We rent robot cells to small factories by the week. The units are moved often, knocked about and run by people who are not robot specialists. We need a six-axis collaborative robot arm with a two-finger gripper and cameras at its end.

1. Supply 4,000 a year.
2. Carry 5 kg, tooling included, with the tool face 800 mm from the base axis. Each axis turns at up to 180°/s. Return to a point within ±0.05 mm.
3. The wiring lets every joint turn at least 300° each way.
4. Press on the work with up to 50 N and 10 N m on top of the load, and measure it.
5. Work beside people without a fence, to ISO 10218-1. Hold the load when power fails.
6. Grip parts up to 75 mm wide. Give two views of the grip and one ahead. Workshop light varies, so the cameras need lighting that they can check for brightness.
7. Run from our control box: 48 V DC, 200 W in ordinary work, 10 A lasting, RS-485 data. The cell's frame grabber powers its cameras over coax.
8. Fit our benches, which have four M8 threads on a 132 mm circle; we can drill more holes. An exchanged arm must return to the same position. Existing tools fit ISO 9409-1-50-4-M6.
9. Weigh no more than 27 kg with mount and tooling, so that two people can lift it.
10. IP54, 0 to 40 °C.
11. Our depots must be able to exchange a joint or service a brake with hand tools.
12. Aim for a build cost of €9,000, without the control box.

The maker has CNC machining, sheet-metal, welding, painting and electronics shops and an assembly hall. Regional suppliers offer forging, casting, moulding, extrusion, sintering, stamping, springs, gears and surface treatment.

---

## What 5 kg at arm's length asks

Gripper and camera head take 1.9 kg, which leaves 3.1 kg in the fingers. With the tool pointing outward, two links of 350 mm would reach 800 mm only with the elbow nearly straight, where the arm can hardly correct outward. I choose 425 and 392.2 mm. With the 99.6 mm wrist, the tool face reaches 917 mm along the arm.

Fully stretched, the part in the fingers gives 3.1 × 9.81 × 1.087 = 33 N m at the shoulder, and the tooling about 18 N m. With the links, I estimate 113 N m. With the tool face at 800 mm, the load, tooling and wrists (8 kg) sit 117 mm nearer: 113 − 8 × 9.81 × 0.117 = 104 N m. The wrists see at most 14 N m from weight.

## Two joint sizes, three of each

| Choice | Taken | Set aside, and why |
|---|---|---|
| Drives | A motor in each joint | Belts from the base: they would have to cross every turning joint |
| Joint sizes | Large for base, shoulder, elbow; small for wrists | One size: 1.3 kg more gear and motor per wrist joint, 3 × 1.3 × 9.81 × 0.82 = 31 N m more at the shoulder |
| Gear | Strain wave, 101:1 at the output | Planetary: 1 arcmin of play is 0.27 mm at 917 mm |
| Links | Drawn tube, bonded flanges | Cast links: about 0.8 kg against 0.5 kg for the upper tube at a 4 mm wall, and a die for each length |
| Camera cables | Outside, in one braid | Inside: the wrist's wire tube has an 8 mm bore, and the 5.8 mm bundle leaves 2.2 mm for the bus wires, which have to twist there |

The cost aim settles the repeated joints: each large joint piece is needed at least 12,000 times a year, which pays for dies. It also favours a bought gripper and bought gear units with their output bearing.

## Torque, axis by axis

| Axis | Asked, N m | Gear average / peak | Motor × 101 | Drive peak |
|---|---|---|---|---|
| Base | none from weight | 108 / 157 | 242 | 155 |
| Shoulder | 113 | 108 / 157 | 242 | 155 |
| Elbow | about 47, estimated | 108 / 157 | 242 | 155 |
| Wrists 1 to 3 | up to 14 | 14 / 36 | 42 | 32 |

Motor figures are before gear losses. At 180°/s the motors turn at 30 × 101 = 3,030 rpm; they are wound for 3,100 and 3,800 rpm.

Sixteen M4 screws at 5 kN hold each large output by friction: 16 × 5,000 × 0.15 × 0.0385 = 462 N m. The small output's eight M3 hold 74 N m.

An absolute encoder reads each output through a tube in the hollow motor shaft. One step of 19 bits is 0.011 mm at 917 mm. A second encoder reads the motor.

## Holding the load without power

A friction brake that holds the full torque needs a strong magnet in every joint. Instead, a spring lifts a pin beside a four-armed star on the motor shaft, and a 1.2 W solenoid holds it down. The star sits between two friction linings, so a stop at speed slips instead of breaking the gear.

Two nested wave washers press with 130 N: 2 × 0.4 × 130 × 0.018 = 1.9 N m, or 190 N m at the joint. As friction varies from 0.3 to 0.5, this runs from 143 to 239 N m, above the 113 N m load and below the gear's momentary 284 N m. The small joints slip at 26 to 44 N m.

The price is free travel. The star may turn 90° before it meets the pin, which is 0.9° at the joint. With shoulder, elbow and wrist 1 together, the stretched arm's tool face may sink (917 + 492 + 100) × 0.0156 = 24 mm. A hand beneath could be crushed, so the star needs more arms; how many leave the pin room to rise, and what force is left on a hand, has to be tested.

## Links and bench

The upper tube is Ø86 × 2.5 mm. At its turned ends, with a 2.2 mm wall, 239 N m gives 239,000/(π × 41.6² × 2.2) = 20 MPa. Dowels clock both ends so that the joint axes stay parallel.

Links couple by a spigot in a ring with ten M4 or eight M3 radial countersunk screws. The threads lie 0.1 mm further from the ring's ledge than the countersinks, so the cones draw the spigot onto that ledge.

At 239 N m the most loaded of the four M8 bench bolts carries 2 × 239/(4 × 0.066) = 1.8 kN. Two Ø8 dowels, one in a hole and one in a slot, return an exchanged foot close to its place.

## Keeping dust and splashes out

PTFE shrinks in the cold, so a pressed-on slide ring would change its fit. Mine floats with 0.2 mm radial play, and a rubber lip presses it on the housing's mouth. Each lid squeezes a 2 mm foam seal to 1.35 mm.

## Seeing and feeling the grip

An adapter between tool face and gripper carries the camera deck. Two monochrome cameras look down at the fingertips and a third looks ahead. A red lamp lights the work, and two mirrors send part of its light to the cameras as a brightness reference.

At full speed, load and tooling put 68 N and 10 N m on the force sensor. Adding the brief's 50 N and 10 N m gives 118 N and 20 N m, so I buy one for 200 N and 25 N m.

## Pieces, materials, processes

| Pieces | Material | Process, and what it asks |
|---|---|---|
| Joint housings | A380 | Die-cast with slides: 1° draft, 0.5 mm stock on bores. A large one milled from solid would start as a 5 kg block |
| Elbow counterpart | A356 | Cast round a sand core; its bent hollow can't be drawn |
| Foot, flanges, rear plates, tool end | 6061-T6 | Turned, then drilled |
| Link tubes | 6061-T6 | Sawn, ends turned |
| Lids | PC-ABS | Moulded, with draft |
| Motor shafts, brake pins | 42CrMo4 | Turned, hardened, ground |
| Brake stars; bearing clamps | C45; DC01 | Blanked from 1.52 mm sheet |
| Slide rings; flat rings | PTFE; NBR | Turned; pressed |
| Mounting plate | S235 | Laser-cut, powder-coated |
| Head cover, mirror holder | 5052-H32 | Laser-cut and folded |
| Fingertips; camera brackets | 6063-T6; 6061-T6 | Sawn from extruded profile |

Bought: gears, frameless motors, bearings, seals, encoders, solenoids, force sensor, cameras, lamp and gripper.

## Wires that twist

At 200 W the bus carries 4.2 A. A 10 A fuse guards the arm, and a 5 A fuse on the elbow's board guards the wrists. Each pole is split into fine wires, which twist more easily than one thick one. On the large axes, 122 mm at 3,440° per metre gives 420° each way; in the wrists, 96 mm at 3,950° gives 379°.

The outer braid has a free loop at each joint, from 375 to 890 mm long, cut for a full turn each way.

Each drive board has two processors. One shuts down the gate drivers and the other cuts their supply. Their two brake switches are in series, so either can drop the brake.

## Building and repairing

1. Bond the stator into its housing and the rotor onto its shaft.
2. Fit front flange, shaft and rear plate, then gear and output.
3. Add the brake and set its slip torque; add encoder rings, board and cable support.
4. Couple the joints and links from the foot outward, plugging in the wires at each step.
5. Close the lids, then add tooling and outer cables.

To exchange a joint, a depot takes off the lids and outer ties there, rolls the rubber rings aside, and undoes the radial screws and plugs. To reline a brake, it removes lid, cable support, output encoder ring and board, then the motor encoder ring and the circlip above the linings. Either job frees the links beyond the joint, so they must be propped first.

## Check against the brief

| Target | Verdict |
|---|---|
| 4,000 a year | Processes chosen for it; capacity to be tested |
| 5 kg at 800 mm | Not shown: I estimate 104 N m against 108 average at the shoulder, 14 against 14 at the wrists. The sums must be redone with weighed parts; if they come out higher, the gears must grow |
| 180°/s | Met unloaded: 3,030 rpm of at least 3,100. Lifting at 800 mm, the shoulder takes 104 × 3.14 = 327 W of the box's 480 W before losses, which have to be worked out; acceleration under load to be tested |
| ±0.05 mm | To be tested |
| 300° of wiring | Inside met by calculation: 379° or more. Outside, the loops are cut for 360°, but their winding has to be worked out; life to be tested |
| 50 N and 10 N m on top of the load | Measuring met: 118 N and 20 N m on a 200 N, 25 N m sensor. Pressing not shown, as its sums rest on estimated weights: in the worst direction wrist 1 needs 14 + 50 × 0.14 + 10 = 31 N m, against a drive peak of 32, and the shoulder at 800 mm needs 104 + 50 × 0.8 + 10 = 154 N m, against 155. Peaks of 28 and 150 N m would miss this by 3 and 4. The gears allow 36 and 157 as peaks but 14 and 108 on average, so the controller must limit how long and how often the arm presses like this. The motors' 42 and 242 leave 26% and 36% for losses; whether motors and gears bear it has to be tested. All this takes the force at the tool face. At the fingertips, wrist 1 would need 14 + 50 × 0.288 + 10 = 38 N m, the shoulder 104 + 50 × 0.971 + 10 = 163 and the sensor 20 + 50 × 0.188 = 29, all too much. The buyer must say which is meant; the second needs a stronger shoulder, wrists and sensor |
| ISO 10218-1 | Not met yet: the star needs more arms, and the joints their limits, to spare hands; then to be tested |
| Hold without power | Met: least slip torque 143 against 113 N m, and 26 against 14; sinks about 24 mm first. The gripper's hold without power is to be tested |
| 75 mm grip | Met: 85 mm |
| Three views, checked light | Views provided; brightness reference to be tested |
| 48 V, 10 A, RS-485, coax | Met for arm and cameras; 200 W average to be tested. The lamp needs 24 V, 0.13 A from the box, which the brief doesn't list: the buyer must be asked |
| Bench and tool patterns | Met: four M8 on 132 mm, four M6 on 50 mm; the bench needs ten M6 and two Ø8 holes more |
| Same position after exchange | Not shown: 0.03 mm of dowel play over 134 mm is 0.2 mm at 917 mm. Each arm must be corrected at a reference point; then to be tested |
| 27 kg | Met: 24.3 kg |
| IP54, 0 to 40 °C | To be tested, once the open camera head and the gripper, which have no IP rating yet, get covers or rated parts |
| Depot repair | Hand tools suffice; time to be tested |
| €9,000 | Not costed; served by repeated joints, castings, stampings and bought units |

Weak spots that stay open:

- Held fully stretched with 5 kg, the shoulder is 5 N m over its gear's average rating, and only 155 − 113 = 42 N m is left to accelerate. The controller must limit dwell and acceleration there.
- There are no hard stops. In some poses the arm meets the bench or itself before a full turn. To spare people's hands, both processors on each drive board must limit the joint's angle, speed and torque; the limits have to be worked out and measured, and may slow the work.
- The outer braid bends tightly in its loops, so it is a wear part.
- The encoders count within one turn. With power off, a joint may be pushed 160° at most; beyond that it may miscount a turn and overwind its wires, so each start needs a check of the turn.

Open points, not yet in the model that follows; all hold up its release:

- the brake star with more arms
- the joint limits that protect hands
- the turn check at each start
- the reference point for exchanged arms
- IP54 for camera head and gripper

design.py (build123d, millimetres) builds the pieces and their assembly, and ends with product, the parts list, where each made piece names the folder of its shop programs. Part 1 of 4:

FILE: design.py
import functools
import math
from collections import defaultdict, namedtuple
from types import SimpleNamespace

from build123d import *


# ---------------------------------------------------------------- axes and pose
SHOULDER_HEIGHT, UPPER_ARM, FOREARM = 162.5, 425, 392.2
WRIST_1, WRIST_2, WRIST_3 = 133.3, 99.7, 99.6
UPPER_OFFSET, FORE_OFFSET = 137.8, 7  # the two tubes, sideways from the base axis
HEADING, UPPER_LEAN, FORE_LEAN, WRIST_LEAN, TOOL_YAW, TOOL_ROLL = 202.5, 16, 109.5, 5, 6.5, -4
PLATE_TURN = 28
RATIO = 101  # flexspline (200 teeth) on the housing, circular spline (202) on the output

# ---------------------------------------------------------------- fits and small sizes
LEAD, BREAK = 0.5, 0.3  # lead-in chamfer, broken edge
SLIP, PRESS, BOND = 0.02, 0.015, 0.03  # on the radius: play of a pilot, interference, glue line
SPIGOT_PLAY, LEDGE, DRAW = 0.025, 1.5, 0.1  # where two links couple: play on the radius, the ledge under the spigot, how far the screws draw it home
SEAM, MOUTH_BACK, MOUTH_EDGE = 0.5, 1.2, 0.4  # running gap between two links; the room that a housing's mouth leaves the seal; its bright chamfer
SLIDE_T, SLIDE_PLAY = 0.7, 0.2  # the slide ring, and its play on the radius, of which it shrinks 0.11 at 0 C
BAND_SEAT, BAND_T, BAND_STRETCH = 0.7, 1.6, 0.5  # depth of the seat under a flat ring; the ring's thickness; how far its radius is stretched
BAND_LIP = [(BAND_T, -0.6), (-0.7, 1), (-1.2, 0.3), (0, -0.55)]  # its sealing lip, from its bore and the band's end; bent back 0.5
LIP_ROOM = MOUTH_BACK - SLIDE_T  # from the band's end to the face that the lip seals on
SLOT_RUN = 2  # a dowel that only clocks a piece lies in a slot so much longer than wide
SUNK = 0.2  # a countersunk head below a round face
DRAFT, STOCK = 1, 0.5  # of the die castings and mouldings
BOARD_T, SHEET_T = 1.6, 1.52
GASKET_T, GASKET_GAP, GASKET_W, LID_GAP = 2, 1.35, 3, 0.8  # closed-cell foam, squeezed by a third behind the lid's skirt
WAVE_PRESS = 0.1  # a wave washer's crests are drawn so far into their seats
PITCH = {2: 0.4, 3: 0.5, 4: 0.7, 5: 0.8, 6: 1, 8: 1.25}
CLEAR = {2: 2.4, 3: 3.4, 4: 4.5, 5: 5.5, 6: 6.6, 8: 8.5}
KEY = {2: 1.5, 3: 2.5, 4: 3, 5: 4, 6: 5, 8: 6}
SINK = 2.24  # ISO 10642 head, in diameters
STAND = (Align.CENTER, Align.CENTER, Align.MIN)
HANG = (Align.CENTER, Align.CENTER, Align.MAX)

# Brake and encoders, alike in all joints; heights above the rear plate
STAR_Z, STAR_T, STAR_ARMS, LINING_T, BRAKE_SHIM = 5.7, 1.52, 4, 1, 0.5
PIN_R, PIN_HEAD_R, PIN_HEAD_Z, PIN_HEAD_T, PIN_TAIL, PIN_TOP, STROKE = 2.5, 5, 3.2, 2, 5.3, 12, 2
PIN_BUSH_R, PIN_BUSH_H = 4, 8  # DIN 179 A 5 x 8
SPRING_D, SPRING_WIRE, SPRING_COILS, SPRING_FREE = 9.3, 0.5, 2, 7.8  # 0.47 N/mm: 1.2 N with the brake in, 2.1 N with it out; pin and plunger weigh 0.06 N
SOLENOID_R, SOLENOID_H, SOLENOID_EARS, SOLENOID_PINS, SOLENOID_FLOOR, PLUNGER_R, PLUNGER_H, ROD_R = 6, 14, 8, 4.6, 1.5, 3.2, 8, 1.5
CODE_SHIM, OUT_CODE_T, READER, READER_GAP, SET_SCREW = 0.3, 4, (4, 8, 2.5), 0.5, 5
BOARD_POST, BOARD_DOWEL, STUD, REAR_PILOT, NOTCH_R = 16, (3, 24), 6, 1.5, 6.35
CLAMP_T, CLAMP_NIP, CLAMP_SCREW = 1.52, 0.2, 8  # the ring that fixes the rear bearing; how far the bearing stands out of its seat
TUBE_LIP, TUBE_PLAY = 1, 0.01  # the wire tube's stop in the flange; its play in the encoder ring, on the radius
GROOVE_W, GROOVE_DEPTH = 1.4, 0.75  # of an O-ring's groove, in cords: squeezed by a quarter, filled to three quarters

# Catalogue parts; diameters
Grommet = namedtuple("Grommet", "hole bore flange lip panel", defaults=(1.5,))
Wave = namedtuple("Wave", "outer inner t height newtons")  # a wave spring washer at its working height
ORing = namedtuple("ORing", "bore cord")
Circlip = namedtuple("Circlip", "t groove back lug lug_width eye gap")  # DIN 471


def tan(degrees):
    return math.tan(math.radians(degrees))


def polar(radius, degrees):
    return radius * math.cos(math.radians(degrees)), radius * math.sin(math.radians(degrees))


def spaced(count, start=0.0):
    return [start + 360 * k / count for k in range(count)]


class Size(SimpleNamespace):
    """One size of joint. Its origin is where the joint's axis (z, toward the lid) meets the side port's (x). Round sizes are radii."""

    __hash__ = object.__hash__

    def __init__(s, **sizes):
        super().__init__(**sizes)
        s.face = -s.out - s.band  # the output flange's face
        s.front = MOUTH_BACK - s.out  # the housing's mouth
        s.cast_front = s.front - STOCK
        s.spline_z = s.face + s.floor
        s.hat_z = s.seat - s.front_t - s.hat_t
        s.race_z = s.hat_z - s.race_w
        s.cam_top = s.spline_z + s.spline_w + 3
        s.stack_top = s.stack_z + s.stack
        s.deck = s.barrel_top + s.rear_t  # top of the rear plate
        s.front_bearing_z = s.seat - 0.5 - s.bearing_w
        s.rear_bearing_z = s.stack_top + 4
        s.preload_z = s.front_bearing_z - s.wave.height
        s.seal_z = s.preload_z - 1.5 - s.seal_w
        s.nest_z = s.deck + STAR_Z - LINING_T - s.nest_height
        s.slip_height = s.nest_height - (s.nest - 1) * s.wave.t  # of one washer in the nest
        s.circlip_z = s.deck + STAR_Z + STAR_T + LINING_T
        s.board_z = s.deck + BOARD_POST
        s.code_z = s.circlip_z + s.circlip.t + CODE_SHIM
        s.shaft_top = s.code_z + s.code_t
        s.collar_top = s.deck + STAR_Z - LINING_T - 0.4  # the shaft's two flats begin here
        s.board_top = s.board_z + BOARD_T
        s.support_z = s.board_top + s.mid_post
        s.support_top = s.support_z + SHEET_T
        s.hub_z = s.face - s.hub
        s.tube_z, s.tube_top = s.hub_z + TUBE_LIP, s.board_top + READER[2] + READER_GAP + OUT_CODE_T
        s.clamp_bore, s.clamp_r, s.clamp_angles = s.bearing_r - 1.5, s.clamp_pcr + 2.5, spaced(3, s.pin[1] + 60)
        s.clamp_screw_z = s.rear_bearing_z - 1.5 + CLAMP_SCREW
        s.rim_angles = spaced(s.rim_n, 180 / s.rim_n)
        s.gear_angles = spaced(s.gear_n, 180 / s.gear_n)
        s.spline_angles = spaced(s.spline_n)


LARGE = Size(
    name="Large", r=58, out=63, band=12, fan=26, blend=3.5, mouth=35.5, slant=23,
    crown=60.5, crown_slant=11, crown_edge=7, lid_wall=2.5, lid_screw=8, post_r=49, posts={50: 15, 143: 0, 217: 0, 310: 15}, pads={},
    # housing and coupling
    spigot=53, m=4, rim_n=10, rim_screw=10, wall=2.5, web=4, seat=-29.5, barrel_top=8, boss=8.5, window=7,
    # size 25 strain wave gear on its crossed roller bearing
    gear=25, gear_r=55, teeth_r=31.75, spline_r=42.5, spline_w=10, spline_pcr=38.5, spline_n=16, spline_screw=25, spline_seal=ORing(66, 1.5), brim_seal=ORing(90, 1.5),
    gear_pcr=51, gear_n=12, gear_screw=30, race_w=16, roller=3.5, hat_t=3, floor=8, hub=4, front_t=4,
    # frameless motor, shaft, bearings and seals
    stator_r=42.5, gap_r=31.5, coil_r=40.3, coil_h=5.5, neck_r=41.25, stack_z=-23, stack=23, rotor_r=25.5, amps=10,
    shaft_r=15, flat=14, track_r=14, cam_r=13, nose_r=12.5, bore_r=10.5, bearing_r=21, bearing_w=7, seal_r=20, seal_w=5, nose_seal_r=17.5, nose_seal_w=4,
    tube_r=9.75, tube_wall=1.25, wave=Wave(41.6, 35, 0.5, 2, 75),
    # rear plate, brake, encoders and board
    rear_t=5, rear_r=53.5, rear_pcr=49.5, rear_angles=(75, 165, 255, 345), rear_screw=12, lead=(36.5, 118), grommet=Grommet(8, 5, 12, 1.8),
    nest=2, nest_height=2.5, slip_newtons=65, clamp_pcr=24, circlip=Circlip(1.5, 28.6, 3.5, 5, 4, 2, 4.2), set_screws=(160, 250), board_hole=22, dowel_r=47, dowels=(100, 280),
    star_r=28.5, star_hub=21, star_arm=7, pin=(31.5, 180), code_r=21, code_t=3, code_shim_r=21, out_code_r=17, board_r=53, board_flat=45, mid_post=12, support_hub=22,
    grip=Grommet(16, 3.5, 20, 2), mount_r=28, plugs={"J1": (33, 14, 0), "J2": (32, -17, 180), "J3": (7, 43, 0), "J4": (12, -36, 0)})
SMALL = Size(
    name="Small", r=37.5, out=46.5, band=8.5, fan=18, blend=6, mouth=24.5, slant=22,
    crown=53, crown_slant=2, crown_edge=8, lid_wall=2.2, lid_screw=6, post_r=30, posts={60: 8, 180: 8, 300: 8}, pads={147: (28, 38), 180: (5, 47)},
    # housing and coupling
    spigot=33.5, m=3, rim_n=8, rim_screw=8, wall=2.3, web=3, seat=-22, barrel_top=4, boss=6.5, window=6.5,
    # size 14 strain wave gear on its crossed roller bearing
    gear=14, gear_r=35, teeth_r=17.8, spline_r=25, spline_w=6, spline_pcr=22, spline_n=8, spline_screw=16, spline_seal=ORing(37, 1), brim_seal=ORing(55, 1),
    gear_pcr=32, gear_n=8, gear_screw=25, race_w=13.5, roller=2.5, hat_t=2.5, floor=5, hub=5, front_t=3,
    # frameless motor, shaft, bearings and seals
    stator_r=25, gap_r=17.5, coil_r=23.3, coil_h=4, neck_r=24.25, stack_z=-16.5, stack=14, rotor_r=13, amps=2.1,
    shaft_r=8.5, flat=7.9, track_r=8, cam_r=7.5, nose_r=7, bore_r=5.75, bearing_r=13, bearing_w=5, seal_r=12.5, seal_w=4, nose_seal_r=11, nose_seal_w=3,
    tube_r=5.25, tube_wall=1.25, wave=Wave(25.6, 21.4, 0.3, 1.4, 40),
    # rear plate, brake, encoders and board
    rear_t=4, rear_r=34, rear_pcr=30.5, rear_angles=(22.5, 157.5, 247.5), rear_screw=10, lead=(20.8, 140), grommet=Grommet(6, 4, 9, 1.5),
    nest=1, nest_height=1.4, slip_newtons=40, clamp_pcr=15.5, circlip=Circlip(1, 16.2, 2.3, 3.8, 3.4, 1.7, 3.3), set_screws=(180, 270), board_hole=12, dowel_r=30, dowels=(122, 278),
    star_r=16.5, star_hub=13, star_arm=5, pin=(19.5, 225), code_r=14, code_t=3.5, code_shim_r=12, out_code_r=11.5, board_r=34, board_flat=28, mid_post=10, support_hub=12,
    grip=Grommet(10, 3, 14, 2), mount_r=25.5, plugs={"J1": (22, 11, 270), "J2": (21, -13, 90), "J3": (1, 27, 0)})
MEDIUM = SimpleNamespace(name="Medium", r=48, band=12, spigot=43, m=4, rim_screw=10, rim_angles=spaced(10, 18))  # the forearm's coupling

LARGE_PORT = UPPER_OFFSET + LARGE.face
SMALL_PORT = WRIST_2 + SMALL.face
LONG_PORT = WRIST_1 - FORE_OFFSET + SMALL.face
BEAD, BEAD_H, BEAD_EDGE, WELL_R = 1.4, 3.5, 0.8, 3.6  # a lid's rounded rim; its screw notches
ELBOW_RISE, ELBOW_RUN = UPPER_OFFSET - FORE_OFFSET + LARGE.face, 68
ELBOW_WALL, ELBOW_END_WALL = 4.5, 7
UPPER_R, FORE_R, FLARE, FLARE_LAND = 43, 37.5, 17, 2.5
TUBE_WALL, TUBE_SET, PLUG_LAP, PLUG_COLLAR = 2.5, 4, 25, 2  # wall; the tube's end inside its flange; the plug's glued lap and its stop
TUBE_SKIM, KEY_D, KEY_AT = 0.3, 3, 2  # what is turned off a tube's ends; the dowel that clocks each end, and how far inside it
FLANGE_LAP = TUBE_SET + FLARE
TIE_MOUNT, TIE_TUNNEL = (10, 10, 3.5), (3, 1.3)
UPPER_TUBE = UPPER_ARM - 2 * (LARGE_PORT + LARGE.band - TUBE_SET)
FORE_TUBE = FOREARM - (ELBOW_RUN + MEDIUM.band - TUBE_SET) - (SMALL_PORT + SMALL.band + PLUG_COLLAR)

# ---------------------------------------------------------------- foot and plate
PLATE, PLATE_T, PLATE_CORNER, PLATE_EDGE, PLATE_TOP = (220, 320), 3.04, 6, 0.4, 14.5  # the bolts reach on down into the bench
PLATE_SCREWS = [(x, y) for y in (-150, 150) for x in (-98, 0, 98)] + [(x, y) for y in (-54, 54) for x in (-67, 67)]
FOOT_R, FOOT_BAND, FOOT_CONE, FOOT_H = 74.5, 24, 76, SHOULDER_HEIGHT + LARGE.face
FOOT_PCR, FOOT_BOLTS, FOOT_COUNTER, SCALLOP_R, SCALLOP_AT = 66, spaced(4, 45), (14, 8.5), 20, 78.3  # four M8 on 132
FOOT_RECESS, FOOT_COVER_R, FOOT_COVER_PCR = 4, 60, 56
SOCKET_Z, SOCKET_Y, SOCKET_DEPTH = 13.5, 73, 12
EARTH_AT, EARTH_Z, FOOT_PINS, FOOT_PIN_PROUD = (55.3, 120), 10, [polar(67, a) for a in (0, 180)], 9
FILTER, FILTER_HOLES, FILTER_POST = (56, 66), [(x, y) for x in (-23, 23) for y in (-28, 28)], 10
FILTER_PLUGS = {"J1": (0, 8, 0), "J2": (0, -24, 0)}

# ---------------------------------------------------------------- tool end; z from the output flange's face
TOOL_FACE = WRIST_3 + SMALL.face
ISO_R, ISO_PCR, ISO_RECESS, ISO_DEPTH, ISO_BOLTS, ISO_PROUD = 31.5, 25, 15.75, 6.2, spaced(4, 45), 6.5  # ISO 9409-1-50-4-M6
TOOL_WEB, TOOL_WEB_T, TOOL_WEB_R, SENSOR_T, SENSOR_PCR, SENSOR_HUB_PCR = 19, 4, 23, 8, 27.5, 19.5
SENSOR_SCREWS, SENSOR_PILOT_R, SENSOR_PILOT_H, SENSOR_DOWEL = (45, 135, 225, 325), 7, 3, (18, 0)  # it fits one way only
SENSOR_Z = TOOL_WEB + TOOL_WEB_T
FLANGE_Z = SENSOR_Z + SENSOR_T
TOOL_BOARD_R, TOOL_BOARD_HOLES, SENSOR_LEAD = 31.5, [polar(27.5, a) for a in (70, 180, 290)], (-6, -10)
TOOL_PLUGS = {"J1": (-16, -11, 90), "J2": (3, -16.5, 90), "J3": (12, 12, 270)}
TOOL_FLAT, TOOL_FLAT_W, TOOL_SOCKET_Z, TOOL_SOCKET_DEPTH, TOOL_SOCKET_L = 35.5, 14, 9.5, 5, 7.5

# ---------------------------------------------------------------- camera head; x forward, y left, z up from the deck's front edge
ADAPTER_T, ADAPTER_HALF, ADAPTER_TOP, ADAPTER_CORNER, ADAPTER_PILOT, ADAPTER_SPIGOT = 9.5, 39, 58, 22, 2.5, 2
HEAD_UP, HEAD_FORWARD, HEAD_PITCH = 103.5, 80, 17
CHEEK_T, CHEEK_SCREWS, CHEEK_TOP = 6.35, {50: 5, 35: 4}, (-62, -44)  # screws: height on the adapter, size
DECK, DECK_T = (84, 178), 3.04
CLIP_AT, CLIP_REACH, CLIP_W, CLIP_T = (-74, -83), 13, 13, 2.5  # the gripper cable's clip: its screw; from there to the cable
DECK_WINDOW = [(-8, -44, 3), (-8, 34, 3), (-27, 34, 3), (-27, 21, 6), (-12, 8, 10), (-27, -5, 6), (-27, -44, 3)]  # under the lenses
DECK_CUTOUT = [(-8, 54, 3), (-8, 72, 3), (-62, 72, 3), (-30, 54, 10)]
DECK_TIE = (-77, 42)
COVER, COVER_SKIRT = (80, 174), 40
TALL_POST, SHORT_POST = 60, 45
TALL_POSTS = [(-8, -79), (-40, -79), (-8, 79), (-40, 79), (-72, 79)]
SHORT_POSTS = [(-4, -38), (-4, 26), (-4, 85), (-48, 85)]
CAMERAS, CAMERA_FRONT, CAMERA_RISE, CAMERA_TILT = {0: 0, 42: -8}, -53.5, 17, 25  # the pair that looks down at the fingertips: each one's y, and its turn toward them
CAMERA, CAMERA_NOSE, CAMERA_SCREWS, LENS_R, LENS_L = (29, 29), 13, [(-20, -10), (-20, 10)], 15, 30
BRACKET_WEB, BRACKET_T, BRACKET_SCREWS = 8, 4, (-10, 10)
FAR_CAMERA, FAR_CAMERA_AT, FAR_AXIS, FAR_SCREWS, FAR_LENS_R, FAR_NOSE_R, FAR_LENS_L = (24, 29), (-60, -34), 17, [(-11, 0), (-19, 0)], 16, 13.5, 42  # the one that looks ahead
MOUNT_R, MOUNT_DEPTH, JACK_R, JACK_L, JACK_DROP = 12.7, 6, 3.2, 4, 6  # C mount; the SMA jack in a camera's back, under its axis
LAMP, LAMP_FOOT, LAMP_AT, LAMP_TURN, LAMP_SCREWS, LAMP_TAB = (18, 50, 35), 8, (-18, -53.5), 20, [(1, 2), (5, -14)], (7, 24)  # turned in, toward the work
FRAME_FRONT, FRAME_BACK, FRAME_TAIL, FRAME_BAR, FRAME_WINDOW = 2, -40, -78, 9, (-32, -8)
PANE, PANE_AT, PANE_PLAY, FRAME_SCREWS, PANE_SCREW = (25, 65, 3), (-21.5, 47), 0.3, (19, 47, 75), 10
MIRROR, MIRRORS, MIRROR_SLANT = (10, 35, 2), (-14, -27), 55  # the slanted plates in the lower bay, and their places in x
HOLDER, HOLDER_FOOT, HOLDER_AT, HOLDER_SCREWS = (28, 42), 18, (-22, 13), [(-8, -12), (8, -12)]

# ---------------------------------------------------------------- gripper; y across the fingers, z from the adapter
GRIP_R, COUPLING_H, GRIP_TOP, PALM_TOP = 37.5, 11, 56, 80
OUTER_PIVOT, INNER_PIVOT, KNUCKLE, LINK = Vector(30.6, 66), Vector(12.7, 72.5), Vector(26.8, 15), Vector(1, 57)
KNEE, KNUCKLE_W, FINGER_W, OUTER_LINK_ENDS = OUTER_PIVOT + KNUCKLE, 11, 9, (7, 6)
TONGUE, FORK, SIDE_BARS, PIVOT_R, WORM_R, WORM_RATIO = 7, 13.5, (14, 19), 2.5, 6, 50
TIP_SEAT, TIP_Z, TIP_STEP, TIP_END, TIP_BACK, TIP_GAP, TIP_HALF = 15, 134, 151, 171, 25, 2.5, 11
PAD, PAD_T = (21, 19), 1  # rubber on the gripping faces
TIP_SCREW = (TIP_Z + TIP_STEP) / 2

# ---------------------------------------------------------------- outer cables, and what holds them on each link
CABLE_D, COAX_D, LAMP_CABLE_D, BUNDLE_D = 5, 1.8, 3, 5.8  # the gripper's; a camera's; the lamp's; those of cameras and lamp in their braid
TIES, TIE_W, TIE_T, TIE_LOCK = (216, 226), 4.8, 1.3, -25
M12_R, M12_LENGTH, M12_AT, M12_CLIP = 7.5, 50, (15, 237), -27  # the lamp cable's plug pair; the angle and height of its clip on the upper tube
SADDLE_R, SADDLE_TOP, SADDLE_H = 10, 3, 3.5
FLANK_AT, TAIL = 3, 60  # a saddle's middle, from a joint's axis; the bundle beyond the last tie
LOOPS = {"base": 890, "shoulder": 800, "elbow": 540, "wrist 1": 400, "wrist 2": 375, "wrist 3": 390}  # free length over each joint, for a turn each way


# ================================================================ sketches and features that many pieces share
Holes = namedtuple("Holes", "places d depth thread sink pitch", defaults=(0, 0, 0))  # places: (mouth, way in); thread: its depth; sink: countersink's diameter


def chamfered(profile):
    """The corners of a closed profile; a third number at a corner is its chamfer."""
    corners = []
    for before, here, after in zip(profile[-1:] + profile, profile, profile[1:] + profile[:1]):
        point = Vector(*here[:2])
        cut = [point + (Vector(*p[:2]) - point).normalized() * here[2] for p in (before, after)] if len(here) > 2 else [point]
        corners += [(p.X, p.Y) for p in cut]
    return corners


def half_section(profile):
    """The sketch that a round piece is revolved from: (radius, z) corners."""
    with BuildSketch(Plane.XZ) as sketch:
        with BuildLine():
            Polyline(*chamfered(profile), close=True)
        make_face()
    return sketch.sketch


def blank(outline, plane=Plane.XY):
    """The sketch of a flat outline; a third number at a corner is its radius."""
    with BuildSketch(plane) as sketch:
        with BuildLine():
            Polyline(*[p[:2] for p in outline], close=True)
        make_face()
        for x, y, radius in (p for p in outline if len(p) > 2):
            fillet(sketch.vertices().sort_by_distance((x, y, 0))[0], radius)
    return sketch.sketch


def sleeve(inner, outer, low, high, *edge):
    return [(inner, low, *edge), (outer, low, *edge), (outer, high, *edge), (inner, high, *edge)]


def turned(profile):
    with BuildPart() as part:
        revolve(half_section(profile), Axis.Z)
    return part.part


def axial(points, z, way):
    return [((x, y, z), (0, 0, way)) for x, y in points]


def circle_of(radius, angles, z, way):
    return axial([polar(radius, a) for a in angles], z, way)


def radial(radius, angles, z, frame=Location()):
    """Mouths round a cylinder, each leading toward its axis."""
    places = [((frame * Pos(*polar(radius, a), z)).position, (frame * Pos(0, 0, z)).position) for a in angles]
    return [(tuple(mouth), tuple((centre - mouth).normalized())) for mouth, centre in places]


def mouths(holes):
    """A location at each hole's mouth, with z pointing out of it."""
    return [Plane(at, z_dir=-Vector(way)).location for at, way in holes.places]


def core_diameter(holes):
    return round(holes.d - (holes.pitch or PITCH[holes.d]) + 0.001, 1) if holes.thread else holes.d


def drill(*patterns):
    """Cuts patterns of holes into the part that is being built."""
    for holes in patterns:
        r, core = holes.d / 2, core_diameter(holes) / 2
        top = [(holes.sink / 2, 0), (r, r - holes.sink / 2)] if holes.sink else [(r, 0)]
        low = [(r, -holes.thread), (core, -holes.thread), (core, -holes.depth)] if 0 < holes.thread < holes.depth else [(r, -holes.depth)]
        tool = turned([(0, 0), *top, *low, (0, -holes.depth)])
        with Locations(*mouths(holes)):
            add(tool, mode=Mode.SUBTRACT)


def slot(holes):
    """Cuts a dowel's slot, which runs along x, into the part that is being built."""
    for at, way in holes.places:
        with BuildSketch(Plane(at, x_dir=(1, 0, 0), z_dir=way)) as outline:
            SlotCenterToCenter(SLOT_RUN, holes.d)
        extrude(outline.sketch, holes.depth, dir=way, mode=Mode.SUBTRACT)


def tapped(places, m, screw_in):
    """Blind threads for screws that reach in so far."""
    return Holes(places, m, screw_in + 4 * PITCH[m], screw_in + 2 * PITCH[m])


def predrilled(holes):
    """The drilled hole that runs on under a blind reamed one."""
    return holes._replace(d=round(holes.d - 0.2, 1), depth=holes.depth + 0.8)


def threads(*patterns):
    """Tapped holes of a bought unit, as the product lists them."""
    return [{"male": False, "d": h.d, "pitch": h.pitch or PITCH[h.d], "from": at, "to": Vector(at) + Vector(way) * h.thread} for h in patterns for at, way in h.places]


def slanted(z, degrees):
    """A plane through the axis at z that rises toward the side port."""
    return Plane(Pos(0, 0, z) * Rot(0, -degrees, 0))


def along_port(x):
    """A frame on the side port's axis, with z pointing out of the port."""
    return Pos(x, 0, 0) * Rot(0, 90, 0)


# ---------------------------------------------------------------- the coupling: a spigot in a screw ring, under a flat ring; z from the shoulder
def rim_profile(s, z=0.0, way=1):
    """From the outer shoulder over the screw ring to the shoulder that the spigot stops on"""
    end = z + way * (s.band - SEAM)
    return [(s.r - BAND_SEAT, z), (s.r - BAND_SEAT, end), (s.spigot, end, LEAD), (s.spigot, z)]


def screw_line(s):
    """The countersinks lie against the shoulder, away from the ring's free edge."""
    return round(SINK * s.m / 2 + SUNK + 0.25, 1)


def rim_holes(s, frame):
    return Holes(radial(s.r - BAND_SEAT, s.rim_angles, screw_line(s), frame), CLEAR[s.m], s.r - BAND_SEAT - s.spigot + 0.5, sink=SINK * s.m + 2 * SUNK)


def spigot_holes(s, face=0.0):
    """They lie a little further out than the countersinks, so that the screws' cones clamp the spigot's face on its ledge."""
    return tapped(radial(s.spigot - SPIGOT_PLAY, s.rim_angles, face + screw_line(s) + DRAW), s.m, s.rim_screw + SUNK - (s.r - BAND_SEAT - s.spigot))


def rim_stock(s):
    """The screw ring as it is cast."""
    return turned([(0, 0), (s.r - BAND_SEAT + STOCK, 0), (s.r - BAND_SEAT + STOCK, s.band), (0, s.band)])


def rim_cut(s):
    """What the lathe takes off it."""
    return turned([(0, 0), *rim_profile(s)[::-1], (s.r + 1, 0), (s.r + 1, s.band + 1), (0, s.band + 1)])


def flat_ring_profile(s):  # drawn as moulded, not as stretched onto its seat
    inner = s.r - BAND_SEAT - BAND_STRETCH
    lip = [(inner + r, s.band + z) for r, z in BAND_LIP]
    return [(inner, 0), (inner + BAND_T, 0, 0.5), *lip]


def make_flat_ring(s):
    """It seals on its seat, over the screws, and its lip seals on the slide ring or on a tube flange's shoulder."""
    with BuildPart() as ring:
        revolve(blank(flat_ring_profile(s), Plane.XZ), Axis.Z)
    return ring.part


def slide_ring_profile(s):  # a face seal: the flat ring's lip presses it on the housing's mouth, and it is free to grow outward when warm
    return sleeve(s.spigot + SLIDE_PLAY, s.r - MOUTH_EDGE, s.front - SLIDE_T, s.front)


def make_slide_ring(s):
    return turned(slide_ring_profile(s))


# ================================================================ housings
def tee(s, port):
    """Barrel and side port of one diameter. Their blend is tight in the crotch and fans out to a small flat on each flank."""
    r, fan, top, k, past = s.r, s.fan, s.r + 10, math.sqrt(0.5), 1.01
    blends = {-1: s.blend, 1: 1.5}
    low, high = (fan + past * (r + blends[way] - fan) for way in (-1, 1))

    def wall(plane, outline):
        with BuildPart() as tube:
            with BuildSketch(plane):
                Circle(r)
            extrude(amount=3 * r, both=True)
            extrude(blank(outline, Plane.XZ), 2 * r, both=True, mode=Mode.INTERSECT)
        return list(tube.faces().filter_by(GeomType.CYLINDER))

    faces = wall(Plane.XY, [(-2 * r, s.cast_front), (past * r, s.cast_front), (past * r, -low), (0, -fan), (0, fan), (past * r, high), (past * r, top), (-2 * r, top)])
    faces += wall(Plane(along_port(0)), [(fan, 0), (low, -past * r), (port, -past * r), (port, past * r), (high, past * r)])
    for y in (-r, r):
        for way, blend in blends.items():
            rows = [[(x, v, way * (x + b)), (x, v, way * x), (x + b, v, way * x)] for x, v, b in ((0, y, fan), (r, y, blend), (r, 0, blend))]
            faces.append(Face.make_bezier_surface(rows, [[a * b for b in (1, k, 1)] for a in (1, k, 1)]))
        arcs = [Edge.make_three_point_arc((0, y, way * fan), (fan * (1 - k), y, way * fan * (1 - k)), (fan, y, 0)) for way in blends]
        faces.append(Face(Wire([Edge.make_line((0, y, -fan), (0, y, fan)), *arcs])))
    faces += [Face(Wire.make_circle(r, end)) for end in (Plane.XY.offset(s.cast_front), Plane.XY.offset(top), Plane(along_port(port)))]
    return Solid(Shell(faces)).fix()


@functools.cache
def housing_skin(s, port):
    with BuildPart() as skin:
        add(tee(s, port))
        split(bisect_by=slanted(s.mouth, s.slant), keep=Keep.BOTTOM)
        with Locations(along_port(port)):
            add(rim_stock(s))
    return skin.part


@functools.cache
def lid_room(s):
    """The hollow on the lid's side: round the motor's barrel, between ribs and screw bosses"""
    floor, top, barrel, deck = s.seat + s.web, s.r + 3, s.stator_r + s.web, s.barrel_top + STOCK
    wide = s.r - s.wall
    narrow, lean = wide - (top - floor) * tan(DRAFT), (deck - floor) * tan(DRAFT)
    middle = (narrow + barrel) / 2
    with BuildPart() as room:
        revolve(blank([(0, deck), (barrel - lean, deck), (barrel, floor, 1), (narrow, floor, 1), (wide, top), (0, top)], Plane.XZ), Axis.Z)
        for angles, width, height in ((s.gear_angles, 3, s.barrel_top - 2 - floor), (s.gear_angles, s.boss, 2.5 * s.m), (s.rear_angles, s.boss + 1, deck - floor)):
            with BuildSketch(Plane.XY.offset(floor)):
                with Locations(*[Rot(0, 0, angle) * Pos(middle, 0) for angle in angles]):
                    Rectangle(narrow - barrel + 4, width)
            extrude(amount=height, taper=DRAFT, mode=Mode.SUBTRACT)
    return room.part


def gear_room(s):
    """The cored hollow for gear and stator"""
    steps = [(s.gear_r, s.cast_front, s.seat - STOCK), (s.stator_r, s.seat - STOCK, s.stack_top - STOCK), (s.neck_r - 0.2, s.stack_top - STOCK, s.barrel_top + STOCK)]
    wall = [p for r, low, high in steps for p in ((r - 0.3, low), (r - 0.3 - (high - low) * tan(DRAFT), high))]
    return turned([(0, s.cast_front), *wall, (0, s.barrel_top + STOCK)])


@functools.cache
def port_room(s, port):
    """The ribbed hollow of the side port, and the window that the wires pass"""
    start, end, wide = 0.5 * s.r, port + s.band, s.spigot - LEDGE
    with BuildPart() as window:
        with BuildSketch(Plane.YZ.offset(s.r + 1)):
            with Locations((0, 0.27 * s.r)):
                SlotOverall(s.r, 2 * s.window, rotation=90)
        extrude(amount=-s.wall - 4.5, taper=2 * DRAFT)
        add(lid_room(s), mode=Mode.SUBTRACT)
    with BuildPart() as room:
        with Locations(along_port(start)):
            Cone(wide - (end - start) * tan(DRAFT), wide, end - start, align=STAND)
        Cylinder(s.r, 3 * s.r, rotation=(0, 0, 180), mode=Mode.SUBTRACT)
        for angle in (-36, 0, 36):
            with BuildSketch(Plane.YZ.offset(start)):
                Rectangle(2 * s.r, 3, rotation=angle)
            extrude(amount=s.r - 2 - start, taper=DRAFT, mode=Mode.SUBTRACT)
        add(window.part)
    return room.part


def housing_bore(s):
    """The seats of gear, stator and rear plate, from the mouth inward."""
    return [(s.gear_r + BREAK, s.front), (s.gear_r, s.front + BREAK), (s.gear_r, s.seat), (s.stator_r + BOND, s.seat, LEAD),
            (s.stator_r + BOND, s.stack_top), (s.neck_r, s.stack_top), (s.neck_r, s.barrel_top + 1)]


def mouth_edge(s):
    """The chamfer round the mouth, which shows as a bright line beside the flat ring."""
    return [(s.r - MOUTH_EDGE, s.front), (s.r + 0.05, s.front + MOUTH_EDGE + 0.05)]


def housing_holes(s, port):
    return [tapped(circle_of(s.gear_pcr, s.gear_angles, s.seat, 1), s.m, s.race_z + s.gear_screw - s.seat),
            tapped(circle_of(s.rear_pcr, s.rear_angles, s.barrel_top, -1), s.m, s.rear_screw - s.rear_t),
            rim_holes(s, along_port(port))]


def make_housing(s, port):
    with BuildPart() as housing:
        add(housing_skin(s, port))
        for room in (lid_room(s), gear_room(s), port_room(s, port)):
            add(room, mode=Mode.SUBTRACT)
        revolve(half_section([(0, -s.out), (s.r + 1, -s.out), *mouth_edge(s)[::-1], *housing_bore(s), (0, s.barrel_top + 1)]), Axis.Z, mode=Mode.SUBTRACT)
        with Locations((0, 0, s.barrel_top)):
            Cylinder(s.rear_r + 0.2, 1, align=STAND, mode=Mode.SUBTRACT)
        with Locations(along_port(port)):
            add(rim_cut(s), mode=Mode.SUBTRACT)
        drill(*housing_holes(s, port))
    return housing.part


# ---------------------------------------------------------------- lids
def well_floor(s, angle):
    return s.support_top + s.posts[angle] + s.lid_wall


@functools.cache
def lid_body(s, wall=0.0):
    """The lid as a solid; with a wall, the room inside it."""
    height = 2 * s.r
    foot = s.r + 0.2 + s.mouth * tan(DRAFT) - wall
    rim, seal_seat = (slanted(s.mouth, s.slant).offset(gap) for gap in (LID_GAP, GASKET_GAP))
    with BuildPart() as body:
        Cone(foot, foot - height * tan(DRAFT), height, align=STAND)
        split(bisect_by=slanted(s.crown, s.crown_slant).offset(-wall), keep=Keep.BOTTOM)
        fillet(body.faces().sort_by(Axis.Z)[-1].edges(), s.crown_edge - wall)
        for angle in s.posts:
            with BuildSketch(Plane(Rot(0, 0, angle) * Pos(s.post_r, 0, well_floor(s, angle) - wall))):
                SlotCenterPoint((10, 0), (0, 0), 2 * (WELL_R + wall))
            extrude(amount=25, taper=-2 * DRAFT, mode=Mode.SUBTRACT)
        if wall:
            with BuildPart():  # the seal's rebate
                with Locations((seal_seat.origin.X, 0)):
                    Cylinder(s.r, height, align=STAND)
                split(bisect_by=seal_seat, keep=Keep.BOTTOM)
        else:
            with BuildPart() as bead:
                Cone(foot + BEAD - 0.2, foot + BEAD - 0.2 - height * tan(DRAFT), height, align=STAND)
                split(bisect_by=rim.offset(BEAD_H), keep=Keep.BOTTOM)
                fillet(bead.faces().filter_by(GeomType.PLANE).sort_by(Axis.Z)[-1].edges(), BEAD_EDGE)
                Cylinder(s.r - 3, height, align=STAND, mode=Mode.SUBTRACT)
            for angle, (arc, top) in s.pads.items():  # a wrist lid's low pad, and the rib that runs up to its rear screw
                pad = half_section([(foot - 2, 0), (foot + 0.4, 0), (foot + 0.4 - top * tan(DRAFT), top), (foot - 2, top)])
                revolve(pad.rotate(Axis.Z, angle - arc / 2), Axis.Z, arc)
        split(bisect_by=rim.offset(-1) if wall else rim, keep=Keep.TOP)
    return body.part


def lid_holes(s):
    return Holes([((*polar(s.post_r, a), well_floor(s, a)), (0, 0, -1)) for a in s.posts], CLEAR[3], s.lid_wall)


def make_lid(s):
    with BuildPart() as lid:
        add(lid_body(s))
        add(lid_body(s, s.lid_wall), mode=Mode.SUBTRACT)
        drill(lid_holes(s))
    return lid.part


def lid_seal_ellipses(s):
    return [(r * math.hypot(1, tan(s.slant)), r) for r in (s.r, s.r - GASKET_W)]


def make_lid_seal(s):
    outer, inner = lid_seal_ellipses(s)
    with BuildPart() as seal:
        with BuildSketch():
            Ellipse(*outer)
            Ellipse(*inner, mode=Mode.SUBTRACT)
        extrude(amount=GASKET_T)
    return seal.part


# ================================================================ inside a joint
def groove_walls(ring):
    """Radii of an O-ring's groove in a face; the ring lies against the outer wall."""
    outer = ring.bore / 2 + 1.1 * ring.cord
    return outer - GROOVE_W * ring.cord, outer


def groove(ring, z, way):
    return half_section(sleeve(*groove_walls(ring), z, z + way * GROOVE_DEPTH * ring.cord))


def make_o_ring(ring):
    with BuildPart() as seal:
        Torus((ring.bore + ring.cord) / 2, ring.cord / 2)
    return seal.part


def output_flange_profile(s):
    pocket, top, hub, spigot = s.spline_z - s.nose_seal_w - 0.3, s.front + 1, s.nose_seal_r + 2, s.spigot - SPIGOT_PLAY
    seat, mouth = s.tube_r - TUBE_PLAY - 1.5 * PRESS, s.tube_r - s.tube_wall  # the tube is pressed in to a lip, whose flared mouth keeps the wires off its end
    return [(mouth, s.hub_z, 0.6), (hub, s.hub_z, 2), (hub, s.face), (spigot, s.face, BREAK), (spigot, top, BREAK),
            (s.spline_r + SLIP, top, LEAD), (s.spline_r + SLIP, s.spline_z), (s.nose_seal_r, s.spline_z, LEAD), (s.nose_seal_r, pocket),
            (seat, pocket, BREAK), (seat, s.tube_z), (mouth, s.tube_z)]


def output_flange_holes(s):
    """The hat unit's pattern: 16 M4 on 77 at 5 kN, or 8 M3 on 44 at 2.8 kN. Their dry face (friction 0.15) carries 460 or 74 N m."""
    return [Holes(circle_of(s.spline_pcr, s.spline_angles, s.spline_z, -1), CLEAR[s.m], s.floor), spigot_holes(s, s.face)]


def make_output_flange(s):
    with BuildPart() as flange:
        revolve(half_section(output_flange_profile(s)), Axis.Z)
        revolve(groove(s.spline_seal, s.spline_z, -1), Axis.Z, mode=Mode.SUBTRACT)
        drill(*output_flange_holes(s))
    return flange.part


def wire_tube_profile(s):
    """Ground to one diameter, and pressed in with retaining compound. Only the flange carries it: it stands 0.5 or more clear of the motor shaft."""
    bore, outer = s.tube_r - s.tube_wall, s.tube_r - TUBE_PLAY
    return [(bore, s.tube_z), (outer, s.tube_z, BREAK), (outer, s.tube_top, BREAK), (bore, s.tube_top)]


def make_wire_tube(s):
    return turned(wire_tube_profile(s))


def front_flange_profile(s):
    hub, under, floor, lip = s.bearing_r + 2.5, s.seat - s.front_t, s.preload_z, s.shaft_r + 2
    return [(s.seal_r, s.seal_z, LEAD), (hub, s.seal_z, LEAD), (hub, under), (s.gear_r - SLIP, under, BREAK), (s.gear_r - SLIP, s.seat, LEAD),
            (s.bearing_r, s.seat, LEAD), (s.bearing_r, floor), (lip, floor), (lip, s.seal_z + s.seal_w), (s.seal_r, s.seal_z + s.seal_w)]


def gear_screw_holes(s, z, depth):
    return Holes(circle_of(s.gear_pcr, s.gear_angles, z, 1), CLEAR[s.m], depth)


def front_flange_holes(s):
    return gear_screw_holes(s, s.seat - s.front_t, s.front_t)


def make_front_flange(s):
    with BuildPart() as flange:
        revolve(half_section(front_flange_profile(s)), Axis.Z)
        revolve(groove(s.brim_seal, s.seat - s.front_t, 1), Axis.Z, mode=Mode.SUBTRACT)
        drill(front_flange_holes(s))
    return flange.part


def rear_plate_profile(s):
    low, pilot, stop, lip = s.rear_bearing_z + CLAMP_NIP, s.barrel_top - REAR_PILOT, s.rear_bearing_z + s.bearing_w, s.clamp_bore
    return [(s.bearing_r, low, LEAD), (s.clamp_r, low, BREAK), (s.clamp_r, pilot), (s.neck_r - SLIP, pilot, BREAK), (s.neck_r - SLIP, s.barrel_top),
            (s.rear_r, s.barrel_top, BREAK), (s.rear_r, s.deck, BREAK), (lip, s.deck, BREAK), (lip, stop), (s.bearing_r, stop)]


def rear_plate_holes(s):
    through = s.deck - s.rear_bearing_z
    return [Holes(circle_of(s.rear_pcr, s.rear_angles, s.deck, -1), CLEAR[s.m], s.rear_t),
            Holes(circle_of(s.post_r, s.posts, s.deck, -1), 3, s.rear_t, s.rear_t),
            Holes(circle_of(s.clamp_pcr, s.clamp_angles, s.deck, -1), CLEAR[2], through),
            Holes(axial([polar(*s.lead)], s.deck, -1), s.grommet.hole, through)]


def pin_bush_seat(s):
    return Holes(axial([polar(*s.pin)], s.deck, -1), 2 * PIN_BUSH_R, s.deck - s.rear_bearing_z)


def board_dowel_holes(s):
    return Holes(circle_of(s.dowel_r, s.dowels, s.deck, -1), BOARD_DOWEL[0], s.rear_t)


def clamp_counterbores(s):
    return [Holes(circle_of(s.clamp_pcr, s.clamp_angles, s.deck, -1), 4.3, s.deck - s.clamp_screw_z)] if s.clamp_screw_z < s.deck else []


def grommet_pocket(s):
    return Holes(axial([polar(*s.lead)], s.rear_bearing_z, 1), s.grommet.flange + 1, s.deck - s.grommet.panel - s.rear_bearing_z)


def make_rear_plate(s):
    with BuildPart() as plate:
        revolve(half_section(rear_plate_profile(s)), Axis.Z)
        with Locations((s.rear_r, 0, s.deck)):
            Hole(NOTCH_R, s.rear_t)  # room for the wires from the side port to bend in
        drill(*rear_plate_holes(s), pin_bush_seat(s), board_dowel_holes(s), *clamp_counterbores(s), grommet_pocket(s))
    return plate.part


def bearing_clamp_holes(s):
    return Holes(circle_of(s.clamp_pcr, s.clamp_angles, CLAMP_T, -1), 2, CLAMP_T, CLAMP_T)


def make_bearing_clamp(s):
    """It clamps the rear bearing's outer ring to the plate's lip, so that this bearing takes the gear's thrust (120 N at most) both ways."""
    with BuildPart() as ring:
        Cylinder(s.clamp_r, CLAMP_T, align=STAND)
        Hole(s.clamp_bore)
        drill(bearing_clamp_holes(s))
    return ring.part


def motor_shaft_profile(s):
    """It steps up from the nose: seal track, wave generator's seat, seal track, bearing seat. What is pressed on passes each track 0.5 or more clear."""
    nose, step, seat = s.spline_z - s.nose_seal_w + 0.2, s.shaft_r + 1.4, s.rotor_r - BOND
    front, low, high = s.front_bearing_z + s.bearing_w, s.stack_z - 2, s.stack_top + 2
    return [(s.bore_r, nose, BREAK), (s.nose_r, nose, BREAK), (s.nose_r, s.spline_z), (s.cam_r, s.spline_z, BREAK), (s.cam_r, s.cam_top), (s.track_r, s.cam_top, 0.1),
            (s.track_r, s.preload_z), (s.shaft_r, s.preload_z, BREAK), (s.shaft_r, front), (step, front), (step, low - 1.5),
            (s.rotor_r + 1, low - 1.5, BREAK), (s.rotor_r + 1, low), (seat, low), (seat, high, LEAD), (step, high), (step, s.rear_bearing_z),
            (s.shaft_r, s.rear_bearing_z), (s.shaft_r, s.shaft_top, BREAK), (s.bore_r, s.shaft_top, LEAD)]


def circlip_groove(s):
    """Its radius, lower wall and upper wall."""
    return s.circlip.groove / 2, s.circlip_z - 0.1, s.circlip_z + s.circlip.t


def make_motor_shaft(s):
    floor, low, high = circlip_groove(s)
    with BuildPart() as shaft:
        revolve(half_section(motor_shaft_profile(s)), Axis.Z)
        revolve(half_section(sleeve(floor, s.shaft_r + 1, low, high)), Axis.Z, mode=Mode.SUBTRACT)
        with Locations((0, 0, s.collar_top)):
            with PolarLocations(s.flat, 2):  # two flats drive the friction washers and the encoder ring
                Box(s.r, s.r, s.r, align=(Align.MIN, Align.CENTER, Align.MIN), mode=Mode.SUBTRACT)
    return shaft.part


def brake_collar_profile(s):
    """It stands on the rear bearing's inner ring, and seats and centres the shim and the wave washers."""
    bore, neck, pilot, low, top = s.shaft_r + BOND, s.shaft_r + 1.4, s.wave.inner / 2 - 0.2, s.rear_bearing_z + s.bearing_w, s.collar_top
    return [(bore, low, BREAK), (neck, low), (neck, s.deck + SEAM), (s.bearing_r, s.deck + SEAM, BREAK), (s.bearing_r, s.nest_z - BRAKE_SHIM),
            (pilot, s.nest_z - BRAKE_SHIM), (pilot, top, BREAK), (bore, top, BREAK)]


def make_brake_collar(s):
    return turned(brake_collar_profile(s))


def spokes(tips, hub, half, corner):
    """The outline of a hub with straight arms; tips gives each arm's reach by its angle."""
    root, angles, outline = math.sqrt(hub ** 2 - half ** 2), list(tips), []
    for angle, following in zip(angles, [*angles[1:], angles[0] + 360]):
        arm = [(root, -half), (tips[angle], -half), (tips[angle], half), (root, half)]
        outline += [(*tuple(Vector(p).rotate(Axis.Z, angle))[:2], corner) for p in arm]
        free = following - angle - 2 * math.degrees(math.asin(half / hub))
        outline += [(*polar(hub * 1.03, (angle + following) / 2 + k * free / 6), hub / 2) for k in (-1, 1) if free > 40]
    return outline


def brake_star_outline(s):
    return spokes(dict.fromkeys(spaced(STAR_ARMS, s.pin[1] + 180 / STAR_ARMS), s.star_r), s.star_hub, s.star_arm / 2, 1)


def make_brake_star(s):
    with BuildPart() as star:
        extrude(blank(brake_star_outline(s)), STAR_T)
        Hole(s.shaft_r + 0.1)
    return star.part


def brake_pin_profile():
    """Its only guide is the bush in the rear plate, which holds 6 of its tail with the brake in, 3.8 under the star."""
    r, top = PIN_R - SLIP, PIN_HEAD_Z + PIN_HEAD_T
    return [(0, -PIN_TAIL), (r, -PIN_TAIL, BREAK), (r, PIN_HEAD_Z, BREAK), (PIN_HEAD_R, PIN_HEAD_Z), (PIN_HEAD_R, top, BREAK), (r, top, BREAK),
            (r, PIN_TOP, BREAK), (0, PIN_TOP)]


def make_brake_pin():
    return turned(brake_pin_profile())


def make_brake_spring():
    return turned(sleeve(SPRING_D / 2 - SPRING_WIRE, SPRING_D / 2, 0, PIN_HEAD_Z))


def support_outline(s):
    """An arm to each post, and a tongue toward the port that the wires from there are tied to."""
    return spokes({0: s.board_flat + 1, **dict.fromkeys(s.posts, s.post_r + 4)}, s.support_hub, 4.2, 3)


def support_holes(s):
    small = [*(polar(s.post_r, a) for a in s.posts), (s.board_flat - 3, 0)]
    return [Holes(axial(small, SHEET_T, -1), 3.2, SHEET_T), Holes(axial([(0, 0)], SHEET_T, -1), s.grip.hole, SHEET_T)]


def make_cable_support(s):
    with BuildPart() as support:
        extrude(blank(support_outline(s)), SHEET_T)
        drill(*support_holes(s))
    return support.part


def solenoid_place(s):
    return Rot(0, 0, s.pin[1]) * Pos(s.pin[0], 0, 0)


def drive_board_holes(s):
    """(x, y, diameter): posts, dowels, wire tube, and the solenoid's rod and screws."""
    ears = [(solenoid_place(s) * Pos(0, y)).position for y in (-SOLENOID_EARS, SOLENOID_EARS)]
    return [*[(*polar(s.post_r, a), CLEAR[3]) for a in s.posts], *[(*polar(s.dowel_r, a), BOARD_DOWEL[0] + 0.1) for a in s.dowels],
            (0, 0, s.board_hole), (*polar(*s.pin), 2 * ROD_R + 1.2), *[(p.X, p.Y, 2.2) for p in ears]]


def make_drive_board(s):
    with BuildPart() as board:
        with BuildSketch():
            Circle(s.board_r)
            with Locations((s.board_flat, 0)):
                Rectangle(s.r, 2 * s.r, align=(Align.MIN, Align.CENTER), mode=Mode.SUBTRACT)
            SlotCenterPoint(polar(s.board_r, s.lead[1]), polar(*s.lead), s.grommet.bore + 1, mode=Mode.SUBTRACT)  # the motor's leads slip out sideways
            for x, y, d in drive_board_holes(s):
                with Locations((x, y)):
                    Circle(d / 2, mode=Mode.SUBTRACT)
            with Locations(*[solenoid_place(s) * Pos(x, 0) for x in (-SOLENOID_PINS, SOLENOID_PINS)]):
                Circle(0.5, mode=Mode.SUBTRACT)
        extrude(amount=BOARD_T)
    return board.part


# ---------------------------------------------------------------- bought parts of a joint
def make_circular_spline(s):  # its fine teeth are drawn as a smooth face
    with BuildPart() as ring:
        revolve(half_section(sleeve(s.teeth_r + 0.05, s.spline_r, s.spline_z, s.spline_z + s.spline_w, BREAK)), Axis.Z)
        with PolarLocations(s.spline_pcr, s.spline_n):
            Cylinder(CLEAR[s.m] / 2, 4 * s.r, mode=Mode.SUBTRACT)
    return ring.part

def make_flexspline(s):
    outer, inner, brim, skin = s.teeth_r - 0.1, s.teeth_r - 0.7, s.spline_r + 1.5, s.hat_z + 1
    with BuildPart() as hat:
        revolve(half_section([(inner, s.spline_z + 0.5), (outer, s.spline_z + 0.5), (outer, skin, 0.6), (brim, skin), (brim, s.hat_z), (s.gear_r - SLIP, s.hat_z),
                              (s.gear_r - SLIP, s.hat_z + s.hat_t, BREAK), (brim, s.hat_z + s.hat_t), (brim, skin + 0.5), (inner, skin + 0.5, 0.9)]), Axis.Z)
        drill(gear_screw_holes(s, s.hat_z, s.hat_t))
    return hat.part


def make_wave_generator(s):
    low, high, outer, bore = s.spline_z + 0.7, s.spline_z + s.spline_w, s.teeth_r - 0.8, s.cam_r - PRESS
    track, ball = 0.8 * s.teeth_r, 0.07 * s.teeth_r
    with BuildPart() as cam:
        revolve(half_section([(bore, low), (outer, low), (outer, high), (track + 0.8 * ball, high), (track + 0.8 * ball, high - 2), (track - 0.8 * ball, high - 2),
                              (track - 0.8 * ball, high), (bore + 3, high), (bore + 3, s.cam_top), (bore, s.cam_top, 0.1)]), Axis.Z)
        with Locations((0, 0, high - 2)):
            with PolarLocations(track, 23):
                Cylinder(ball, 1.5, align=STAND)  # the thin bearing's balls
    return cam.part


def raceway(s, play):
    r, middle = s.spline_r + 0.3 + play, s.race_z + s.race_w / 2
    return [(r, s.race_z), (r, middle - s.roller), (r + s.roller, middle), (r, middle + s.roller), (r, s.hat_z - 1)]


def inner_race_holes(s):
    return tapped(circle_of(s.spline_pcr, s.spline_angles, s.spline_z + s.spline_w, 1), s.m, s.spline_screw - s.floor - s.spline_w)


def make_inner_race(s):  # with the crossed rollers as one band
    low = s.spline_z + s.spline_w
    with BuildPart() as ring:
        revolve(half_section([(s.teeth_r + 1, low), (s.spline_r, low), (s.spline_r, s.race_z), *raceway(s, 0), (s.teeth_r + 1, s.hat_z - 1)]), Axis.Z)
        drill(inner_race_holes(s))
    return ring.part


def make_outer_race(s):
    with BuildPart() as ring:
        revolve(half_section([*raceway(s, 0.06), (s.spline_r + 1.4, s.hat_z), (s.gear_r - SLIP, s.hat_z), (s.gear_r - SLIP, s.race_z, BREAK)]), Axis.Z)
        drill(gear_screw_holes(s, s.race_z, s.race_w))
    return ring.part


def make_stator(s):
    with BuildPart() as stack:
        revolve(half_section([(s.gap_r, 0), (s.stator_r, 0), (s.stator_r, s.stack, BREAK), (s.gap_r, s.stack)]), Axis.Z)
        with PolarLocations(s.gap_r, 18):
            Box(2.4, 1.2, s.stack, align=STAND, mode=Mode.SUBTRACT)
    return stack.part


def make_windings(s):
    inner = s.gap_r + 1.3
    with BuildPart() as coils:
        for root, end in ((0, -s.coil_h), (s.stack, s.stack + s.coil_h)):
            revolve(half_section([(inner, root), (s.coil_r, root), (s.coil_r, end, 1.2), (inner, end, 1.2)]), Axis.Z)
            with Locations((0, 0, end)):
                with PolarLocations((inner + s.coil_r) / 2, 18, 10):
                    Box(s.coil_r - inner + 2, 0.9, 1.5 * s.coil_h, mode=Mode.SUBTRACT)
    return coils.part


def make_rotor(s):
    with BuildPart() as rotor:
        revolve(half_section(sleeve(s.rotor_r, s.gap_r - 0.6, -2, s.stack + 2, BREAK)), Axis.Z)
        with PolarLocations(s.gap_r - 0.6, 20):
            Box(2, 0.8, 4 * s.stack, mode=Mode.SUBTRACT)  # between the magnets
    return rotor.part


def ball_track(r, width):  # the balls are drawn as one band
    return [(r, width / 2 - 1), (r - 0.6, width / 2 - 0.6), (r - 0.6, width / 2 + 0.6), (r, width / 2 + 1)]


def make_bearing_inner(s):
    land, w = s.shaft_r + 1.45, s.bearing_w
    return turned([(s.shaft_r, 0, BREAK), (land, 0), *ball_track(land, w), (land, w), (s.shaft_r, w, BREAK)])


def make_bearing_outer(s):  # with balls and shields
    inner, land, w = s.shaft_r + 1.5, s.bearing_r - 1.5, s.bearing_w
    return turned([(inner, 0.3), (land, 0.3), (land, 0), (s.bearing_r, 0, BREAK), (s.bearing_r, w, BREAK), (land, w), (land, w - 0.3), (inner, w - 0.3), *ball_track(inner, w)[::-1]])


def make_lip_seal(shaft, outer, width):
    return turned([(shaft + 0.6, 0), (outer, 0, BREAK), (outer, width), (outer - 1, width), (outer - 1, 1), (shaft + 1.4, 1),
                   (shaft + 1, width - 0.4), (shaft, width - 0.6), (shaft, width - 1.2), (shaft + 0.6, 1)])


def make_wave_spring(wave, height):
    swing = (height - wave.t) / 2 + WAVE_PRESS
    rims = [Edge.make_spline([(*polar(d / 2, a), swing * (1 + math.cos(math.radians(3 * a))) - WAVE_PRESS) for a in spaced(36)], periodic=True) for d in (wave.inner, wave.outer)]
    with BuildPart() as spring:
        extrude(Face.make_surface_from_curves(*rims), wave.t, dir=(0, 0, 1))
    return spring.part


def make_friction_washer(s):
    with BuildPart() as washer:
        with BuildSketch() as bore:
            Circle(s.shaft_r + 0.05)
            Rectangle(2 * (s.flat + 0.05), s.r, mode=Mode.INTERSECT)
        Cylinder(s.bearing_r, LINING_T, align=STAND)
        extrude(bore.sketch, LINING_T, mode=Mode.SUBTRACT)
    return washer.part


def make_brake_shim(s):
    return turned(sleeve(s.wave.inner / 2, s.bearing_r, 0, BRAKE_SHIM))


def make_encoder_shim(s):  # DIN 988
    return turned(sleeve(s.shaft_r + 0.05, s.code_shim_r, 0, CODE_SHIM))


def make_pin_bush():
    return turned(sleeve(PIN_R, PIN_BUSH_R, -PIN_TAIL, PIN_BUSH_H - PIN_TAIL, 0.2))


def make_circlip(s):
    c = s.circlip
    inner, across, down = c.groove / 2, (c.gap + c.lug_width) / 2, (Align.CENTER, Align.MAX)
    with BuildPart() as ring:
        with BuildSketch():
            with Locations((0, 0.2 * c.back)):
                Circle(inner + 0.8 * c.back)
            Rectangle(c.gap + 2 * c.lug_width, 2 * inner, align=down)
            Circle(inner + c.lug, mode=Mode.INTERSECT)
            Circle(inner, mode=Mode.SUBTRACT)
            Rectangle(c.gap, 2 * inner, align=down, mode=Mode.SUBTRACT)
            with Locations(*[(x, -math.sqrt((inner + c.lug - c.eye) ** 2 - x ** 2)) for x in (-across, across)]):
                Circle(c.eye / 2, mode=Mode.SUBTRACT)
        extrude(amount=c.t)
    return ring.part


def motor_ring_hole(s):
    wall = s.code_r - s.shaft_r + 0.25
    return Holes(radial(s.code_r, (180,), s.code_t / 2), 2, wall, wall)


def make_motor_encoder_ring(s):
    with BuildPart() as ring:
        revolve(half_section(sleeve(s.shaft_r + SLIP, s.code_r, 0, s.code_t, 0.2)), Axis.Z)
        drill(motor_ring_hole(s))
    return ring.part


def output_ring_holes(s):
    wall = s.out_code_r - s.tube_r + 0.25
    return Holes(radial(s.out_code_r, s.set_screws, OUT_CODE_T / 2), 2, wall, wall)


def make_output_encoder_ring(s):
    with BuildPart() as ring:
        revolve(half_section(sleeve(s.tube_r, s.out_code_r, 0, OUT_CODE_T, 0.2)), Axis.Z)
        drill(output_ring_holes(s))
    return ring.part


def make_encoder_reader():
    with BuildPart() as reader:
        Box(READER[0], READER[1], 1, align=STAND)
        Box(READER[0] - 1, READER[1] - 3, READER[2], align=STAND)
    return reader.part


SOLENOID_HOLES = Holes(axial([(0, -SOLENOID_EARS), (0, SOLENOID_EARS)], 0, 1), 2, 3.5, 3.5)


def make_solenoid():
    room = SOLENOID_FLOOR + PLUNGER_H + STROKE
    with BuildPart() as body:
        with BuildSketch():
            SlotCenterToCenter(2 * SOLENOID_EARS, 4.4, rotation=90)
        extrude(amount=SOLENOID_HOLES.depth)
        Cylinder(SOLENOID_R, SOLENOID_H, align=STAND)
        with Locations((-SOLENOID_PINS, 0), (SOLENOID_PINS, 0)):
            Cylinder(0.45, BOARD_T + 1, align=HANG)
        revolve(half_section([(0, 0), (ROD_R + 0.1, 0), (ROD_R + 0.1, SOLENOID_FLOOR), (PLUNGER_R + 0.05, SOLENOID_FLOOR), (PLUNGER_R + 0.05, room),
                              (ROD_R + 0.1, room), (ROD_R + 0.1, SOLENOID_H), (0, SOLENOID_H)]), Axis.Z, mode=Mode.SUBTRACT)
        drill(SOLENOID_HOLES)
    return body.part


def make_plunger():  # its rod only pushes on the pin's flat end, and may stand 1.5 off centre; on top a finger can release the brake
    tip, top = PIN_TOP - BOARD_POST - BOARD_T, SOLENOID_FLOOR + PLUNGER_H
    return turned([(0, tip), (ROD_R, tip, 0.8), (ROD_R, SOLENOID_FLOOR), (PLUNGER_R, SOLENOID_FLOOR), (PLUNGER_R, top), (ROD_R, top), (ROD_R, SOLENOID_H + 1, BREAK), (0, SOLENOID_H + 1)])


def make_grommet(g):
    bore, groove, flange, top = g.bore / 2, g.hole / 2, g.flange / 2, g.panel + g.lip
    return turned([(bore, -g.lip, LEAD), (flange, -g.lip, LEAD), (flange, 0), (groove, 0), (groove, g.panel), (flange, g.panel), (flange, top, LEAD), (bore, top, LEAD)])
